Hi, people who build lab analysers and inkjet printers keep asking for a clean way to swap reagent, waste and ink bottles. I'd like us to make the plug-in half of a small non-spill coupling. It hangs in the tube line, shuts itself when parted, and swivels by hand when joined. Figure on 100,000 a year. Keep it under 26 mm long, 12.5 mm across and 2 g, so that it doesn't drag on thin tube. A disconnection may spill 0.03 ml at most. It carries water and 70% ethanol at 0 to 49 °C, from full vacuum to 1 bar, with no glue touching the liquid. At 0.5 L/min of water our half may lose 0.5 bar.

The back takes a standard 1/4-28 flat-bottom nut (6.35 mm thread, 0.907 mm pitch, floor 6.4 to 8.5 mm down), with ferrules up to 5.2 mm and tube of 1.59 to 3.2 mm. The smallest tube must stop on the floor. People tighten the nut to 0.4 N m.

The front must fit our existing female half. Depths from its mouth: an 8 mm bore for 5 mm, then narrowing to a 6.2 mm sealing bore at 6.2 mm, with that edge rounded to 1 mm. A fixed 2.2 mm stem ends 6 mm down, level with a sliding sleeve that must be pushed in 3 mm to open. A latch plate with an 8 mm opening sits 2.8 to 4.3 mm down, its edge resting 3.4 mm off the axis; it takes about 5 N to push aside. The sleeve's spring and seals push back with about 12 N at full depth. Joining the pair should take under 30 N. We mould, machine, stamp and assemble plastics and metal here, and have regular suppliers for castings, springs, rubber, extrusions, plating and printed parts.

# The design

**What the female half and the nut dictate**

The sleeve starts 6 mm down and needs 3 mm of push, so my tip sits 9 mm inside the mouth when latched. The fixed stem then enters my half by 3 mm, which is my valve's working stroke. The latch plate's far face is 4.3 mm down, so the shoulder that it holds belongs 9 - 4.3 = 4.7 mm behind the tip.

The main load cases are:
- Nut at 0.4 N m: thrust of about 400 / (0.2 × 6.35) = 315 N on the port's floor.
- Full vacuum on a 3 mm valve: 0.1 × 7.1 mm² = 0.7 N, pulling it open.
- Joining by hand, with 12 N already used by the female half.

**Decisions**

1. **A flush plug, because spill and stroke are both short.** A ball on a cone is simpler. But a 4.2 mm ball needs a chamber too wide to lie under the nose's 4.6 mm O-ring groove. On a seat behind that groove it would sit about 1.9 mm back, leaving 16 mm³ of liquid open at parting and only 1.1 mm of the stem's stroke. A flat-faced plug closes level with the tip and uses all 3 mm. Its 2.8 mm head runs in a 3.0 mm bore.

2. **A sliding O-ring shuts the valve; hard fins stop it.** A 1.6 × 0.8 mm ring sits on a 1.72 mm groove. The gap to the bore is 0.64 mm, a squeeze of 20% on the free cord and about 18% once it is stretched. With the bore at ±0.035 mm, the groove at js8 and the cord at ±0.05 mm, squeeze runs from 10 to 26%. Four fins land on a 45° seat, so the ring doesn't set the flush position. A rounded 15° lead-in takes the ring back into the bore.

3. **A long, soft spring.** It has 4.2 mm outside diameter, 0.5 mm wire and 10.5 active coils: 70,000 × 0.5⁴ / (8 × 3.7³ × 10.5) = 1.03 N/mm. From 15.4 mm free it fits at 11.2 mm, giving 4.3 N shut and 7.4 N latched. After vacuum, 3.6 N remains to overcome seal friction, which I estimate at 1.2 N, or 2.3 N with the tightest ring. Half the coils at the same preload would add 3 N to the hand force, and the length limit lets me avoid that. The stack is 4.0 mm of valve front, 11.2 of spring, 1.6 of floor and 6.6 of port: 23.4 mm.

4. **The port hole is caught between tube and flow.** It must stop a 1.59 mm tube yet pass 0.5 L/min. At 1.3 mm the tube keeps a 0.14 mm shoulder all round. Water runs at 8.33 / 1.33 = 6.3 m/s, a velocity head of 0.2 bar; one and a half heads lose 0.3 bar. A 1.0 mm hole would have a head of 0.56 bar alone. The hole widens to 1.6 mm toward the valve. The open passage round the valve's head is about 4 mm².

5. **The nose should seal before the valve opens.** A 4.5 × 1 mm O-ring on a 4.6 mm groove is squeezed 20% in the 6.2 mm bore. Fitted, it is 6.6 mm across, so it passes the latch edge by 0.1 mm if the nose goes in centrally; off centre it can rub. It meets the female lead-in 1.6 mm before the latched depth; my valve opens 1.3 mm before it, or 1.55 at the earliest.

6. **An all-round latch groove, so the pair swivels.** A 36° ramp lifts the plate over a 7.6 mm shoulder, which the plate then overlaps by 0.4 mm. The groove is 6.4 mm in diameter and 2.1 mm wide for the 1.5 mm plate. A 7.8 mm collar pilots in the mouth. The flange stops the push 0.2 mm past the latched depth, before the valve's tail lands at 0.4 mm.

7. **Two housings, welded.** The valve's fins pass neither the 3 mm bore nor the port hole, so the housing must open. Loading through the port would need a separate floor disc, with a leak path round its edge to the thread. A screwed joint would need another seal, and glue is barred. An ultrasonic shear weld melts a 7.8 mm spigot into a 7.4 mm step over 1.2 mm. A tapered plug enters its seat first and shuts the melt off from the liquid. About 6.5 mm³ of melt has a trap of about 8.5 mm³. The plug's end sets the length, leaving a 0.1 mm outside seam.

8. **Glass-filled polypropylene housings.** PP-GF30 takes water and ethanol and welds to itself. The housings hold about 1,000 mm³; in aluminium they would weigh 2.7 g and break the limit. The nut puts 315 / 18.6 mm² = 17 MPa on the wall between thread and rib roots, ignoring the ribs.

9. **Something to hold against 0.4 N m.** That is 80 N at the ribs' 5 mm radius, hard on fingers. Besides twelve ribs there are flats 10 mm apart for a spanner. If someone holds the nose flange instead, the weld sees 400 / (3.8 × 28.6) = 3.7 MPa.

**Making it at 100,000 a year**

- **Nose housing:** injection moulded. Two jaws form the outside grooves; a polished pin, drawn rearward, forms the bore. The 2 mm sealing bore has no draft, the chamber 0.5° a side. The gate is on a flange flat.
- **Port housing:** injection moulded between two jaws, with a socket pin and an unscrewing thread core. Rib flanks that would catch follow the pull; the two ribs on the parting line are broader.
- **Valve:** PEEK, moulded with a plain head. The seal groove is then turned, so no parting line crosses the seal and the gate mark goes with the chips.
- **Spring:** 316 stainless wire, coiled with closed ends, stress relieved and passivated.
- **Bought:** both EPDM O-rings, the small one with its cord held to ±0.05 mm.

**Assembly**

1. Grease the small O-ring and roll it over a cone onto the valve. It stretches 75% over the head.
2. Stand the nose tip down and drop in the valve, face first.
3. Drop the spring over the valve's tail.
4. Press on the port housing and weld until the plug seats.
5. Roll on the nose O-ring.
6. Leak-test shut and coupled.

**Check against the brief**

| Target | Verdict |
|---|---|
| Under 26 mm long, 12.5 mm across | Met: 23.4 and 11.2 mm |
| Under 2 g | Met: about 1.4 g |
| Spill up to 0.03 ml | To be tested; the faces close flush |
| Vacuum to 1 bar, 0 to 49 °C | To be tested; the spring exceeds vacuum plus estimated friction |
| Water and ethanol, no glue | No glue: met. PP, PEEK, EPDM and 316 suit both liquids; the small seal's grease is to be tested in ethanol |
| 0.5 bar at 0.5 L/min | About 0.3 bar worked; to be tested |
| 1/4-28 port | Met: floor 6.6 mm down; the thread's minor diameter, 6.35 - 1.0825 × 0.907 = 5.37 mm, passes 5.2 mm ferrules and 3.2 mm tube |
| 1.59 mm tube stops | Met, on a 0.14 mm shoulder |
| Nut at 0.4 N m | To be tested, for creep at 17 MPa in the wall; bending of the 1.6 mm floor over its 4.4 mm pocket is still to be worked out |
| Fits the female half | Met on sizes; sealing order not assured with a thin nose ring, see below; that order, and the nose ring's rub on the latch edge, to be tested |
| Joins under 30 N | About 24 N before the click: 7.3 spring, 3.4 nose seal, 12 female half, 1 latch drag. A line at 1 bar adds 0.1 × 30 mm² = 3 N. Seal friction to be tested |
| Swivels by hand | No stop to turning; about 26 N mm estimated, to be tested |

Some weak spots stay open. With a nominal cord, the nose ring can lead the valve's opening by as little as 0.05 mm, and with a thin one it can trail, so I want a real female half tried before cutting tools. First the 2 mm sealing bore must grow longer, or the nose groove move toward the tip, until the nose ring leads with both cords at their limits; neither change is in the model yet. The small seal relies on a close bore and a close cord. The nose O-ring's groove is crossed by the mould's parting line and must be free of flash.

design.py (build123d, millimetres) builds the pieces and their assembly, and ends with product, the parts list, where each made piece names the folder of its shop programs. Its other words: bodies: what moves as one, the first standing still; joins: how the copies of a body hold; joints: a tree, each at 0 in the pose drawn; after: joints that move first; loose: taken away before the rest moves; stops: copies that meet at the end of a range; followers: pushed along until they touch; springs: their two ends; order: each copy with the way it comes from, and how far; show: about six seconds of the product at work; stands: false if it is held, hung or bolted down; prop: only held or worked on; yearly: how many are made in a year; spec: the ratings, loads, sizes and flows of such a product; tolerances: datums, sizes and fits that matter, by piece.

FILE: design.py
"""Valved non-spill coupling insert with a 1/4-28 flat-bottom port."""
import math

from build123d import *


# Stations run along z from the tip of the nose. The moulds of the plastic pieces split on y = 0.
LENGTH, BODY_D, JOINT = 23.4, 11.2, 10.3
DRAFT, BORE_DRAFT, EDGE_R = 1, 0.5, 0.15

TIP_D, LIP_END = 6.0, 0.8
RING_BORE, RING_CORD, RING_GROOVE_W = 4.5, 1.0, 1.3
RING_GROOVE_D = 4.6  # squeezes the ring by 20% in a female bore of 6.2
RAMP_START, RAMP_END, RAMP_R = 2.9, 4.0, 1.0
SHOULDER_D, SHOULDER_END = 7.6, 4.7
LATCH_D, LATCH_END = 6.4, 6.8
STOP_D, STOP_END = 7.8, 9.2
HEX_D, HEX_AF, SEAM = 11.1, 10.6, 0.1
OVAL_L, OVAL_W, OVAL_DEPTH = 5.2, 1.7, 0.15
BORE_D, BORE_TOL, BORE_END = 3.0, 0.035, 2.0  # sealing bore
ENTRY_D, ENTRY_ANGLE, ENTRY_R = 3.4, 15, 0.8  # its rounded lead-in for the valve's O-ring
SEAT_ANGLE, CHAMBER_D = 45, 4.5  # valve seat and spring chamber
SPIGOT_D, SPIGOT_END = 7.8, 12.1  # welded into the port housing
PLUG_D, PLUG_END = 6.3, 14.5  # seats on its taper and its end, and shuts the weld off from the liquid

# Port housing
COLLAR_END, COLLAR_END_D, COLLAR_R, FLAT_DEPTH = 15.6, 10.8, 0.3, 0.2
PANEL_START, PANEL_END, PANEL_W, PANEL_DEPTH, PANEL_R = 12.2, 14.6, 6.8, 0.25, 0.3
GRIP_D, RIB_TOP_D, RIBS = 8.0, 10.0, 12
RIB_R, RIB_FLANK, RIB_FOOT, SPINE_R = 0.65, 15, 2.0, 1.0
FLARE, FLARE_L = 0.03, 1.8  # the share by which the grip widens into the collar, and over what length
RIM_START, RIM_D, RIM_AF, RIM_R, RIM_BLEND = 22.3, 10.6, 10.0, 0.25, 2.0
MOUTH_D, MOUTH_DEPTH = 7.6, 0.1
THREAD_D, THREAD_PITCH = 6.35, 0.907  # 1/4-28 UNF flat-bottom port
PORT_DEPTH, FLOOR_T = 6.6, 1.6
HOLE_D, HOLE_FLARE_D = 1.3, 1.6  # stops a 1/16 in tube on the floor, and widens toward the valve
POCKET_D = 4.4  # spring seat
SHEAR, SHEAR_L, LEAD_IN = 0.2, 1.2, 0.3  # the step that the spigot melts its way into, a side and long
FLASH_GAP, TRAP_L = 0.3, 0.8  # room for the melt: across the socket's mouth, and ahead of the spigot

# Valve, its seal and its spring
PLAY = 0.2  # of the head in the bore
STROKE, OVERTRAVEL = 3.0, 0.4  # when latched, and from there to the stop
SEAL_BORE, SEAL_CORD = 1.6, 0.8  # a precision micro O-ring of 70 Shore A, bought with its cord to +-0.05
SEAL_GROOVE_D, SEAL_START, SEAL_GROOVE_W = 1.72, 0.5, 1.2
SEAL_EDGE_R = 0.1
FIN_T, FIN_D, FIN_END = 1.0, 4.2, 4.0
TAIL_D, NOTCH_W = 2.9, 1.2
SPRING_D, SPRING_WIRE, SPRING_COILS, SPRING_FREE = 4.2, 0.5, 10.5, 15.4  # 4.3 N shut, 7.4 N latched

# The female half, sold separately, from its mouth to its port's floor; its stations are those of the latched pair
FEMALE_L, FEMALE_H = 30.7, 15.5
BARREL_D, FEMALE_W, FEMALE_R, FEMALE_CHAMFER = 9.6, 12.5, 3.0, 0.5  # its barrel, the latch's housing and the mouth
SOCKET_D, SOCKET_END = 6.2, 2.8  # the nose O-ring's bore, whose lead-in follows the ramp
STEM_D, STEM_HEAD_L, STEM_NECK_D, STEM_FOOT_D = 2.2, 2.4, 1.2, 3.0
SLEEVE_L, SLEEVE_RIM_D, SLEEVE_RIM_L = 5.5, 7.0, 1.0
BEAD_R, BEAD_BACK, BEAD_SQUEEZE = 0.5, 0.8, 0.15  # the sleeve's two seals
SLEEVE_SPRING_D, SLEEVE_WIRE, SLEEVE_FREE, SLEEVE_RATE = 6.0, 0.6, 18.0, 0.9
PLATE_W, PLATE_T, PLATE_BAR, BARB, PAD_L, PAD_T = 9.6, 1.5, 1.2, 0.5, 8.0, 1.2  # thumb latch
CATCH, PRESS, END_PLAY = 0.4, 1.0, 0.2  # its hold on the shoulder, its stroke, and the room past the click
LATCH_FITTED, LATCH_FREE, LATCH_RATE = 4.5, 6.0, 3.0  # its spring
APART = 12.0

ROLL, NOSE_TURN = 37, -72

RING_GROOVE_END = LIP_END + RING_GROOVE_W
SEAL_GROOVE_END = SEAL_START + SEAL_GROOVE_W
HEAD_D = BORE_D - PLAY
FLANGE_END = JOINT - SEAM
SHEAR_START, TRAP_END = SPIGOT_END - SHEAR_L, SPIGOT_END + TRAP_L
PORT_FLOOR = LENGTH - PORT_DEPTH
SPRING_SEAT = PORT_FLOOR - FLOOR_T
SPRING_FITTED = SPRING_SEAT - FIN_END
TRAVEL = STROKE + OVERTRAVEL
TAIL_END = SPRING_SEAT - TRAVEL
PILOT_D, FEMALE_FACE = STOP_D + PLAY, STOP_END - END_PLAY
FEMALE_BACK = FEMALE_FACE - FEMALE_L + PORT_DEPTH
SLEEVE_SEAT, SLEEVE_BACK = FEMALE_BACK + FLOOR_T, STROKE - SLEEVE_L
SLEEVE_FITTED, SLEEVE_STOP = SLEEVE_BACK - SLEEVE_SEAT, SLEEVE_BACK + SLEEVE_RIM_L
PLATE_EDGE, PAD_UNDER = CATCH - SHOULDER_D / 2, FEMALE_H - BODY_D / 2 - PAD_T
PAD_BACK, PAD_MIDDLE, LATCH_SEAT = SHOULDER_END - PAD_L, SHOULDER_END - PAD_L / 2, PAD_UNDER - LATCH_FITTED
MEET, HOME = APART - STROKE, APART + END_PLAY


def tan(degrees):
    return math.tan(math.radians(degrees))


def drafted(d, length, angle=BORE_DRAFT):
    """What a diameter grows to over this length."""
    return d + 2 * length * tan(angle)


def on_plug(z):
    """The plug's diameter at this station."""
    return drafted(PLUG_D, PLUG_END - z, DRAFT)


def on_seat(d):
    """The station at which the conical seat has this diameter."""
    return ENTRY_END + (d - ENTRY_D) / 2 / tan(SEAT_ANGLE)


ENTRY_END = BORE_END + (ENTRY_D - BORE_D) / 2 / tan(ENTRY_ANGLE)
CHAMBER_MOUTH_D = drafted(CHAMBER_D, PLUG_END - on_seat(CHAMBER_D))


def half_section(*corners):
    """A polygon from (diameter, station) corners."""
    return Polygon(*[(d / 2, z) for d, z in corners], align=None)


def corners_at(sketch, *corners):
    return [sketch.vertices().sort_by_distance((d / 2, z))[0] for d, z in corners]


def nose_bore():
    """Sealing bore with its rounded lead-in, valve seat and spring chamber."""
    with BuildPart() as bore:
        with BuildSketch(Plane.XZ) as section:
            half_section((0, 0), (BORE_D, 0), (BORE_D, BORE_END), (ENTRY_D, ENTRY_END), (CHAMBER_D, on_seat(CHAMBER_D)),
                         (CHAMBER_MOUTH_D, PLUG_END), (0, PLUG_END))
            fillet(corners_at(section, (BORE_D, BORE_END)), ENTRY_R)
            fillet(corners_at(section, (ENTRY_D, ENTRY_END), (CHAMBER_D, on_seat(CHAMBER_D))), EDGE_R)
        revolve(axis=Axis.Z)
    return bore.part


def make_nose_housing():
    with BuildPart() as nose:
        # Flange with six spanner flats
        with BuildSketch(Plane.XY.offset(STOP_END)):
            RegularPolygon(HEX_AF / 2, 6, major_radius=False, rotation=30)
            Circle(HEX_D / 2, mode=Mode.INTERSECT)
        extrude(amount=FLANGE_END - STOP_END)
        fillet(nose.edges().group_by(Axis.Z)[0], EDGE_R)
        # Lip, O-ring groove, latch ramp and groove, stop collar, spigot, plug
        with BuildSketch(Plane.XZ) as section:
            half_section((0, 0), (TIP_D, 0), (TIP_D, LIP_END), (RING_GROOVE_D, LIP_END),
                         (RING_GROOVE_D, RING_GROOVE_END), (TIP_D, RING_GROOVE_END), (TIP_D, RAMP_START),
                         (SHOULDER_D, RAMP_END), (SHOULDER_D, SHOULDER_END), (LATCH_D, SHOULDER_END),
                         (LATCH_D, LATCH_END), (STOP_D, LATCH_END), (STOP_D, FLANGE_END),
                         (drafted(SPIGOT_D, SPIGOT_END - FLANGE_END), FLANGE_END), (SPIGOT_D, SPIGOT_END),
                         (on_plug(SPIGOT_END), SPIGOT_END), (PLUG_D, PLUG_END), (0, PLUG_END))
            fillet(corners_at(section, (TIP_D, RAMP_START), (SHOULDER_D, RAMP_END)), RAMP_R)
            fillet(corners_at(section, (TIP_D, 0), (RING_GROOVE_D, LIP_END), (RING_GROOVE_D, RING_GROOVE_END),
                              (LATCH_D, SHOULDER_END), (LATCH_D, LATCH_END), (STOP_D, LATCH_END),
                              (on_plug(SPIGOT_END), SPIGOT_END)), EDGE_R)
        revolve(axis=Axis.Z)
        # An oval panel on each side of the stop collar
        with BuildPart(mode=Mode.SUBTRACT):
            with BuildSketch(Plane.XZ), Locations((0, (LATCH_END + STOP_END) / 2)):
                SlotOverall(OVAL_L, OVAL_W)
            extrude(amount=STOP_D, both=True)
            Cylinder(STOP_D / 2 - OVAL_DEPTH, 2 * LENGTH, mode=Mode.SUBTRACT)
        add(nose_bore(), mode=Mode.SUBTRACT)
    return nose.part


def grip_section():
    """Round-topped ribs; a flank that would catch in the mould runs the way that the mould opens."""
    with BuildSketch() as grip:
        Circle(GRIP_D / 2)
        # A broader rib on the parting line, which the flats cut level
        with Locations((RIB_TOP_D / 2 - RIB_R, 0)):
            Circle(SPINE_R)
        for angle in range(360 // RIBS, 91, 360 // RIBS):
            crest = Vector(RIB_TOP_D / 2 - RIB_R, 0).rotate(Axis.Z, angle)
            outer = max(angle - 90 + RIB_FLANK, DRAFT)
            inner = angle + 90 - RIB_FLANK
            outer_flank = [crest + Vector(RIB_R, y).rotate(Axis.Z, outer) for y in (-RIB_FOOT, 0)]
            inner_flank = [crest + Vector(RIB_R, y).rotate(Axis.Z, inner) for y in (0, RIB_FOOT)]
            Polygon(*outer_flank, *inner_flank, align=None)
            with Locations(crest):
                Circle(RIB_R)
        split(bisect_by=Plane.YZ)
        split(bisect_by=Plane.ZX)
        roots = [v for v in grip.vertices() if math.isclose(math.hypot(v.X, v.Y), GRIP_D / 2, abs_tol=0.01)]
        fillet(roots, EDGE_R)
        mirror(about=Plane.XZ)
        mirror(about=Plane.YZ)
    return grip.sketch


def port_bore():
    """Weld socket with shear step and flash trap, the plug's seat, spring pocket, through hole, threaded port and its mouth."""
    lead_d, lead_end, step_d = SPIGOT_D + FLASH_GAP, SHEAR_START - LEAD_IN, SPIGOT_D - 2 * SHEAR
    trap_d = drafted(step_d, SHEAR_START - TRAP_END)
    with BuildPart() as bore:
        with BuildSketch(Plane.XZ) as section:
            half_section((0, JOINT), (drafted(lead_d, lead_end - JOINT), JOINT), (lead_d, lead_end), (step_d, SHEAR_START),
                         (trap_d, TRAP_END), (on_plug(TRAP_END), TRAP_END), (PLUG_D, PLUG_END), (CHAMBER_MOUTH_D, PLUG_END),
                         (POCKET_D, SPRING_SEAT), (HOLE_FLARE_D, SPRING_SEAT), (HOLE_D, PORT_FLOOR),
                         (THREAD_D, PORT_FLOOR), (THREAD_D, LENGTH - MOUTH_DEPTH),
                         (MOUTH_D, LENGTH - MOUTH_DEPTH), (MOUTH_D, LENGTH), (0, LENGTH))
            fillet(corners_at(section, (trap_d, TRAP_END), (on_plug(TRAP_END), TRAP_END), (POCKET_D, SPRING_SEAT),
                              (HOLE_FLARE_D, SPRING_SEAT), (THREAD_D, PORT_FLOOR)), EDGE_R)
        revolve(axis=Axis.Z)
    return bore.part


def collar_section(under=0):
    return half_section((0, JOINT), (BODY_D - 2 * under, JOINT), (COLLAR_END_D - 2 * under, COLLAR_END), (0, COLLAR_END))


def make_port_housing():
    grip, flare_end = grip_section(), COLLAR_END - COLLAR_R + FLARE_L
    with BuildPart() as port:
        # Ribbed grip, which flares into the collar
        for share in (1, 0.5, 0):
            with BuildSketch(Plane.XY.offset(flare_end - share * FLARE_L)):
                add(grip)
                scale(by=1 + FLARE * share ** 2, about=(0, 0, 0))
        loft()
        with BuildSketch(Plane.XY.offset(flare_end)):
            add(grip)
        extrude(amount=RIM_START + RIM_R - flare_end)
        # Tapered collar
        with BuildSketch(Plane.XZ) as section:
            collar_section()
            fillet(corners_at(section, (BODY_D, JOINT)), EDGE_R)
            fillet(corners_at(section, (COLLAR_END_D, COLLAR_END)), COLLAR_R)
        revolve(axis=Axis.Z)
        # Two flats run from the collar along a rib to the rim; the one on -x mirrors the other
        with BuildSketch(Plane.XZ):
            half_section((0, JOINT), (BODY_D - 2 * FLAT_DEPTH, JOINT), (COLLAR_END_D - 2 * FLAT_DEPTH, COLLAR_END),
                         (RIM_AF, COLLAR_END + FLARE_L), (RIM_AF, LENGTH), (0, LENGTH))
            mirror(about=Plane.YZ)
        extrude(amount=BODY_D, both=True, mode=Mode.INTERSECT)
        # Label panel
        with BuildPart(mode=Mode.SUBTRACT):
            with BuildSketch(Plane.XZ), Locations((0, (PANEL_START + PANEL_END) / 2)):
                RectangleRounded(PANEL_W, PANEL_END - PANEL_START, PANEL_R)
            extrude(amount=-BODY_D)
            with BuildSketch(Plane.XZ):
                collar_section(PANEL_DEPTH)
            revolve(axis=Axis.Z, mode=Mode.SUBTRACT)
        # Rim with two flats and rounded edges
        with BuildPart() as rim:
            with BuildSketch(Plane.XY.offset(RIM_START)) as plan:
                Circle(RIM_D / 2)
                Rectangle(RIM_AF, BODY_D, mode=Mode.INTERSECT)
                fillet(plan.vertices(), RIM_BLEND)
            extrude(amount=LENGTH - RIM_START)
            fillet(rim.edges().filter_by(Plane.XY), RIM_R)
        add(port_bore(), mode=Mode.SUBTRACT)
    return port.part


def make_valve(grooved=True):
    groove = [(HEAD_D, SEAL_START), (SEAL_GROOVE_D, SEAL_START), (SEAL_GROOVE_D, SEAL_GROOVE_END), (HEAD_D, SEAL_GROOVE_END)]
    rounded = [(HEAD_D, 0), *groove] if grooved else [(HEAD_D, 0)]
    with BuildPart() as valve:
        # Flush face, turned seal groove, and a cone that leads the flow in between the fins
        with BuildSketch(Plane.XZ) as section:
            half_section((0, 0), *rounded, (HEAD_D, on_seat(HEAD_D)), (0, on_seat(HEAD_D) + HEAD_D / 2))
            fillet(corners_at(section, *rounded), SEAL_EDGE_R)
        revolve(axis=Axis.Z)
        # Four guide fins; their sloping fronts land on the seat and their backs carry the spring
        with BuildPart():
            with BuildSketch(Plane.XZ):
                half_section((0, on_seat(HEAD_D)), (HEAD_D, on_seat(HEAD_D)), (FIN_D, on_seat(FIN_D)),
                             (FIN_D, FIN_END), (0, FIN_END))
            revolve(axis=Axis.Z)
            with BuildSketch():
                Trapezoid(FIN_T, FIN_D, 90 - DRAFT, align=(Align.CENTER, Align.MIN))
                mirror(about=Plane.XZ)
                Rectangle(2 * FIN_D, FIN_T)
            extrude(amount=FIN_END, mode=Mode.INTERSECT)
        # The tail guides the spring and ends the travel; its notch keeps the port's hole open
        with BuildSketch(Plane.XY.offset(FIN_END)):
            Circle(TAIL_D / 2)
            Rectangle(FIN_D, FIN_T, mode=Mode.INTERSECT)
        extrude(amount=TAIL_END - FIN_END)
        with BuildSketch(Plane.XZ), Locations((0, TAIL_END)):
            SlotOverall(2 * NOTCH_W, NOTCH_W, rotation=90)
        extrude(amount=FIN_T, both=True, mode=Mode.SUBTRACT)
    return valve.part


def make_spring(d=SPRING_D, wire=SPRING_WIRE, fitted=SPRING_FITTED):
    with BuildPart() as spring:
        with BuildSketch():
            Circle(d / 2)
            Circle(d / 2 - wire, mode=Mode.SUBTRACT)
        extrude(amount=fitted)
    return spring.part


def make_o_ring(bore, cord):
    # As sold, neither stretched nor squeezed
    with BuildPart() as ring:
        Torus((bore + cord) / 2, cord / 2)
    return ring.part


def make_female_body():
    neck, chamber_d = STROKE - STEM_HEAD_L, SLEEVE_RIM_D + PLAY
    with BuildPart() as body:
        with BuildSketch(Plane.XY.offset(FEMALE_BACK)):
            Circle(BARREL_D / 2)
        extrude(amount=PAD_BACK - FEMALE_BACK)
        with BuildSketch(Plane.XY.offset(PAD_BACK)):
            RectangleRounded(FEMALE_W, BODY_D, FEMALE_R)
        extrude(amount=FEMALE_FACE - PAD_BACK)
        # Spring chamber round the fixed stem, sealing bore, lead-in and mouth
        with BuildSketch(Plane.XZ) as section:
            half_section((0, FEMALE_FACE), (0, STROKE), (STEM_D, STROKE), (STEM_D, neck), (STEM_NECK_D, 0),
                         (STEM_NECK_D, SLEEVE_BACK), (STEM_FOOT_D, SLEEVE_SEAT), (chamber_d, SLEEVE_SEAT),
                         (chamber_d, SLEEVE_STOP), (SOCKET_D, SLEEVE_STOP), (SOCKET_D, SOCKET_END), (PILOT_D, RAMP_END),
                         (PILOT_D, FEMALE_FACE - FEMALE_CHAMFER), (PILOT_D + 2 * FEMALE_CHAMFER, FEMALE_FACE))
            fillet(corners_at(section, (SOCKET_D, SOCKET_END)), RAMP_R)
        revolve(axis=Axis.Z, mode=Mode.SUBTRACT)
        # The port's hole opens to both sides of the stem's foot
        with BuildSketch(Plane.XY.offset(FEMALE_BACK)):
            Circle(HOLE_D / 2)
        extrude(amount=FLOOR_T + HOLE_D, mode=Mode.SUBTRACT)
        with BuildSketch(Plane.XZ), Locations((0, SLEEVE_SEAT + HOLE_D)):
            Circle(HOLE_FLARE_D / 2)
        extrude(amount=STEM_FOOT_D / 2, both=True, mode=Mode.SUBTRACT)
        # The latch's slot, which widens under a ledge for the barbs, and its spring's pocket
        with BuildSketch(Plane.XY.offset(SHOULDER_END - PLAY)):
            Rectangle(PLATE_W + PLAY, BODY_D)
            with Locations((0, PLATE_EDGE)):
                Rectangle(FEMALE_W, BODY_D, align=(Align.CENTER, Align.MAX))
        extrude(amount=PLATE_T + PLAY, mode=Mode.SUBTRACT)
        with BuildSketch(Plane.ZX.offset(LATCH_SEAT)), Locations((PAD_MIDDLE, 0)):
            Circle(POCKET_D / 2)
        extrude(amount=LATCH_FITTED, mode=Mode.SUBTRACT)
    return body.part


def make_female_sleeve():
    with BuildPart() as sleeve:
        with BuildSketch(Plane.XZ):
            half_section((STEM_D + PLAY, STROKE), (STEM_D + PLAY, SLEEVE_BACK), (SLEEVE_RIM_D, SLEEVE_BACK),
                         (SLEEVE_RIM_D, SLEEVE_STOP), (TIP_D, SLEEVE_STOP), (TIP_D, STROKE))
            with Locations((SOCKET_D / 2 + BEAD_SQUEEZE - BEAD_R, STROKE - BEAD_BACK),
                           (STEM_D / 2 - BEAD_SQUEEZE + BEAD_R, STROKE - BEAD_BACK)):
                Circle(BEAD_R)
        revolve(axis=Axis.Z)
    return sleeve.part


def make_female_latch():
    with BuildPart() as latch:
        with BuildSketch(Plane.XY.offset(SHOULDER_END)), Locations((0, PLATE_EDGE)):
            Rectangle(PLATE_W, PAD_UNDER + PAD_T - PLATE_EDGE, align=(Align.CENTER, Align.MIN))
            Rectangle(PLATE_W + 2 * BARB, PLATE_BAR, align=(Align.CENTER, Align.MAX))
            with Locations((0, (PILOT_D + PRESS) / 2)):
                SlotOverall(PILOT_D + PRESS, PILOT_D, rotation=90, mode=Mode.SUBTRACT)
        extrude(amount=PLATE_T)
        # Thumb pad, whose heel ends the stroke
        with Locations((0, PAD_UNDER, PAD_BACK)):
            Box(PLATE_W, PAD_T, PAD_L, align=(Align.CENTER, Align.MIN, Align.MIN))
            Box(PLATE_W, PAD_UNDER - BODY_D / 2 - PRESS, PAD_T, align=(Align.CENTER, Align.MAX, Align.MIN))
    return latch.part


POSE = Pos(0, LENGTH / 2, BODY_D / 2) * Rot(90, 0, 0) * Rot(0, 0, ROLL)
FEMALE = POSE * Rot(0, 0, -ROLL) * Pos(0, 0, -APART)
TO_TIP, TO_PORT, UP, DOWN = [0, 1, 0], [0, -1, 0], [0, 0, 1], [0, 0, -1]


def at(station, y=0, pose=POSE):
    """Where a point of the pieces lies in the product."""
    return list((pose * Pos(0, y, station)).position)


def past_meeting(*points):
    """A curve of the coupling, from (travel since the faces met, force) points."""
    return [[MEET + travel, force] for travel, force in points]


GRIP_AT = at((COLLAR_END + RIM_START) / 2, y=RIB_TOP_D / 2)
BOTH_HALVES = {"grip": "Female body-1", "at": at((FEMALE_BACK + PAD_BACK) / 2, BARREL_D / 2, FEMALE), "hold": "Port housing-1"}
NOSE_SEAL, LATCH_ON_NOSE = ["Nose O-ring-1", "Female body-1"], ["Female latch-1", "Nose housing-1"]
BOTH_VALVES = ["Spring-1", ["Valve O-ring-1", "Nose housing-1"], "Sleeve spring-1", ["Female sleeve-1", "Female body-1"]]

if __name__ == "__main__":
    assembly = Compound(children=[
        POSE * Rot(0, 0, NOSE_TURN) * make_nose_housing(),  # Nose housing-1
        POSE * make_port_housing(),  # Port housing-1
        POSE * make_valve(),  # Valve-1
        POSE * Pos(0, 0, FIN_END) * make_spring(),  # Spring-1
        POSE * Pos(0, 0, SEAL_START + SEAL_GROOVE_W / 2) * make_o_ring(SEAL_BORE, SEAL_CORD),  # Valve O-ring-1
        POSE * Pos(0, 0, LIP_END + RING_GROOVE_W / 2) * make_o_ring(RING_BORE, RING_CORD),  # Nose O-ring-1
        FEMALE * make_female_body(),  # Female body-1
        FEMALE * make_female_sleeve(),  # Female sleeve-1
        FEMALE * make_female_latch(),  # Female latch-1
        FEMALE * Pos(0, 0, SLEEVE_SEAT) * make_spring(SLEEVE_SPRING_D, SLEEVE_WIRE, SLEEVE_FITTED),  # Sleeve spring-1
        FEMALE * Pos(0, PAD_UNDER, PAD_MIDDLE) * Rot(90, 0, 0) * make_spring(fitted=LATCH_FITTED),  # Latch spring-1
    ])

product = {
    "name": "Valved quick-disconnect coupling insert, 1/4-28 port",
    "yearly": 100000,
    "pieces": {
        "Nose housing": {"folder": "nose_housing", "material": "PP-GF30", "finish": "#92969f plastic"},
        "Port housing": {"folder": "port_housing", "material": "PP-GF30", "finish": "#92969f plastic",
                         "threads": [{"male": False, "d": THREAD_D, "pitch": THREAD_PITCH,
                                      "from": [0, 0, LENGTH - MOUTH_DEPTH], "to": [0, 0, PORT_FLOOR]}]},
        "Valve": {"folder": "valve", "material": "PEEK", "finish": "#b9ab94 plastic"},
        "Spring": {"folder": "spring", "material": "stainless steel 316", "finish": "stainless steel"},
        "Valve O-ring": {"bought": f"ORING {SEAL_BORE:g}x{SEAL_CORD:g}", "material": "rubber EPDM", "finish": "black rubber"},
        "Nose O-ring": {"bought": f"ORING {RING_BORE:g}x{RING_CORD:g}", "material": "rubber EPDM", "finish": "black rubber"},
        "Female body": {"bought": "female coupling half", "prop": True, "material": "PP-GF30", "finish": "#92969f plastic"},
        "Female sleeve": {"bought": "female coupling half", "prop": True, "material": "rubber EPDM", "finish": "black rubber"},
        "Female latch": {"bought": "female coupling half", "prop": True, "material": "PEEK", "finish": "#b9ab94 plastic"},
        "Sleeve spring": {"bought": f"female half's compression spring, free length {SLEEVE_FREE:g}, {SLEEVE_RATE:g} N/mm",
                          "prop": True, "material": "stainless steel 316", "finish": "stainless steel"},
        "Latch spring": {"bought": f"female half's compression spring, free length {LATCH_FREE:g}, {LATCH_RATE:g} N/mm",
                         "prop": True, "material": "stainless steel 316", "finish": "stainless steel"},
    },
    # The two faces that squeeze the valve's O-ring
    "tolerances": {
        "Nose housing": {"features": [{"at": [BORE_D / 2, 0, BORE_END / 2], "size": [-BORE_TOL, BORE_TOL]}]},
        "Valve": {"features": [{"at": [SEAL_GROOVE_D / 2, 0, SEAL_START + SEAL_GROOVE_W / 2], "size": "js8"}]},
    },
    "bodies": {"housing": ["Nose housing-1", "Port housing-1", "Nose O-ring-1", "Spring-1"],
               "valve": ["Valve-1", "Valve O-ring-1"],
               "female": ["Female body-1", "Sleeve spring-1", "Latch spring-1"],
               "sleeve": ["Female sleeve-1"], "latch": ["Female latch-1"]},
    # Ultrasonic shear weld, until the plug seats; spigot and step overlap as moulded, where they melt together
    "joins": [["Nose housing-1", "Port housing-1", "weld"]],
    # The valve is also free to turn about its axis
    "joints": [{"name": "valve", "type": "slide", "on": "housing", "moves": "valve", "at": at(0), "axis": TO_PORT,
                "range": [0, TRAVEL]},
               # The halves swivel, and the latch is pressed, once they are coupled
               {"name": "coupling", "type": "turn-slide", "on": "housing", "moves": "female", "at": at(0), "axis": TO_PORT,
                "range": [0, HOME], "loose": True, "after": {"coupling.slide": APART}},
               {"name": "latch", "type": "slide", "on": "female", "moves": "latch", "at": at(SHOULDER_END, 0, FEMALE),
                "axis": DOWN, "range": [0, PRESS], "after": {"coupling.slide": APART}},
               {"name": "sleeve", "type": "slide", "on": "female", "moves": "sleeve", "at": at(STROKE, 0, FEMALE),
                "axis": TO_TIP, "range": [0, STROKE + END_PLAY]}],
    "followers": [{"joint": "valve", "between": ["Valve-1", "Female body-1"], "toward": -1},
                  {"joint": "sleeve", "between": ["Female sleeve-1", "Nose housing-1"], "toward": -1},
                  {"joint": "latch", "between": LATCH_ON_NOSE, "toward": -1}],
    "stops": [{"joint": "valve", "at": 0, "between": ["Valve-1", "Nose housing-1"]},
              {"joint": "valve", "at": TRAVEL, "between": ["Valve-1", "Port housing-1"]},
              {"joint": "coupling.slide", "at": HOME, "between": ["Female body-1", "Nose housing-1"]},
              {"joint": "sleeve", "at": 0, "between": ["Female sleeve-1", "Female body-1"]},
              {"joint": "latch", "at": 0, "between": ["Female latch-1", "Female body-1"]},
              {"joint": "latch", "at": PRESS, "between": ["Female latch-1", "Female body-1"]}],
    "springs": [{"copy": "Spring-1", "from": ["housing", at(SPRING_SEAT)], "to": ["valve", at(FIN_END)]},
                {"copy": "Sleeve spring-1", "from": ["female", at(SLEEVE_SEAT, 0, FEMALE)],
                 "to": ["sleeve", at(SLEEVE_BACK, 0, FEMALE)]},
                {"copy": "Latch spring-1", "from": ["female", at(PAD_MIDDLE, LATCH_SEAT, FEMALE)],
                 "to": ["latch", at(PAD_MIDDLE, PAD_UNDER, FEMALE)]}],
    "order": [
        {"put": ["Nose housing-1"]},
        # The valve's O-ring is rolled on over a cone and greased
        {"group": "valve", "steps": [{"put": ["Valve-1"]}, {"put": ["Valve O-ring-1"], "from": TO_TIP, "travel": 4}]},
        {"put": ["@valve"], "from": TO_PORT, "travel": 16},
        {"put": ["Spring-1"], "from": TO_PORT, "travel": 12},
        {"put": ["Port housing-1"], "from": TO_PORT, "travel": 8},
        {"put": ["Nose O-ring-1"], "from": TO_TIP, "travel": 4},
        # The female half comes assembled
        {"group": "female", "steps": [
            {"put": ["Female body-1"]},
            {"put": ["Sleeve spring-1"], "from": TO_PORT, "travel": 24}, {"put": ["Female sleeve-1"], "from": TO_PORT, "travel": 12},
            {"put": ["Latch spring-1"], "from": UP, "travel": 4}, {"put": ["Female latch-1"], "from": UP, "travel": 12}]},
        {"put": ["@female"], "from": TO_TIP, "travel": 4},
    ],
    "show": [{"move": {"coupling.slide": MEET}, "seconds": 1.5}, {"move": {"coupling.slide": APART}, "seconds": 1.5},
             {"move": {"latch": PRESS}, "seconds": 1}, {"move": {"coupling.slide": 0}, "seconds": 1.5},
             {"move": {"latch": 0}, "seconds": 0.5}],
    "stands": False,  # it hangs in a tube line
    "spec": {
        "size": [LENGTH, BODY_D, BODY_D], "grams": 1.4,
        "mates": [["Port housing-1", "1/4-28 port"]],
        "wetted": ["Nose housing-1", "Port housing-1", "Valve-1", "Spring-1", "Valve O-ring-1", "Nose O-ring-1"],
        "meets": ["water", "ethanol"], "range_c": [0, 49], "bar": 1,
        "flows": [{"of": "water", "bar": 1, "in": at(PORT_FLOOR + 1), "out": at(0.1), "open": {"valve": STROKE},
                   "shut": {"valve": 0}, "bore": 1.3}],
        "loads": [{"in": "Port housing-1", "bar": 1}, {"in": "Nose housing-1", "bar": 1}],
        # The female half's springs and seals are estimates; its latch is held down while it is drawn off
        "acts": [
            {"act": "fitting nut", "mate": "1/4-28 fitting", "from": 0, "to": 1800, "grip": "Port housing-1", "at": GRIP_AT,
             "by": ["thread friction", "ferrule on the port's floor"],
             "curve": [[0, 5], [1620, 10], [1710, 150], [1800, 400]], "source": "a nut maker's seating torque, the rest estimated"},
            {"act": "connect", "joint": "coupling.slide", "from": 0, "to": HOME, **BOTH_HALVES,
             "by": [*BOTH_VALVES, NOSE_SEAL, "Latch spring-1", LATCH_ON_NOSE],
             "curve": [[0, 0], *past_meeting((-0.1, 0), (0, 15), (0.2, 15.4), (0.3, 21.7), (0.5, 22.7), (1.1, 17.5), (1.4, 17.4),
                                             (1.9, 22.8), (2.2, 22.3), (2.9, 23.7), (STROKE, 23), (3.15, 23.3)), [HOME, 25]],
             "source": "worked"},
            {"act": "swivel", "joint": "coupling.turn", "from": 0, "to": 180, **BOTH_HALVES,
             "by": [NOSE_SEAL, LATCH_ON_NOSE, ["Female sleeve-1", "Nose housing-1"]],
             "curve": [[0, 30], [10, 26], [180, 26]], "source": "worked"},
            {"act": "press the latch", "joint": "latch", "from": 0, "to": PRESS, "grip": "Female latch-1",
             "at": at(PAD_MIDDLE, PAD_UNDER + PAD_T, FEMALE), "hold": "Female body-1", "by": ["Latch spring-1", LATCH_ON_NOSE],
             "curve": [[0, 9.4], [CATCH, 10.6], [0.5, 6], [PRESS, 7.5]], "source": "worked"},
            {"act": "disconnect", "joint": "coupling.slide", "from": APART, "to": 0, **BOTH_HALVES,
             "by": [*BOTH_VALVES, NOSE_SEAL],
             "curve": [*past_meeting((STROKE, -9.8), (1.9, -7.7), (1.4, -10.3), (0.8, -7.5), (0, -6.3), (-0.1, 0)), [0, 0]],
             "source": "worked"},
            {"act": "vent with a pin", "joint": "valve", "from": 0, "to": TRAVEL, "grip": "Valve-1", "at": at(0),
             "hold": "Port housing-1", "by": ["Spring-1", ["Valve O-ring-1", "Nose housing-1"]],
             "curve": [[0, 5.5], [0.9, 6.4], [1.4, 5.8], [TRAVEL, 7.8]], "source": "worked"},
            {"act": "fitting nut off", "mate": "1/4-28 fitting", "from": 1800, "to": 0, "grip": "Port housing-1", "at": GRIP_AT,
             "by": ["thread friction", "ferrule on the port's floor"],
             "curve": [[1800, 200], [1710, 70], [1620, 10], [0, 5]], "source": "half the seating torque"},
        ],
    },
}
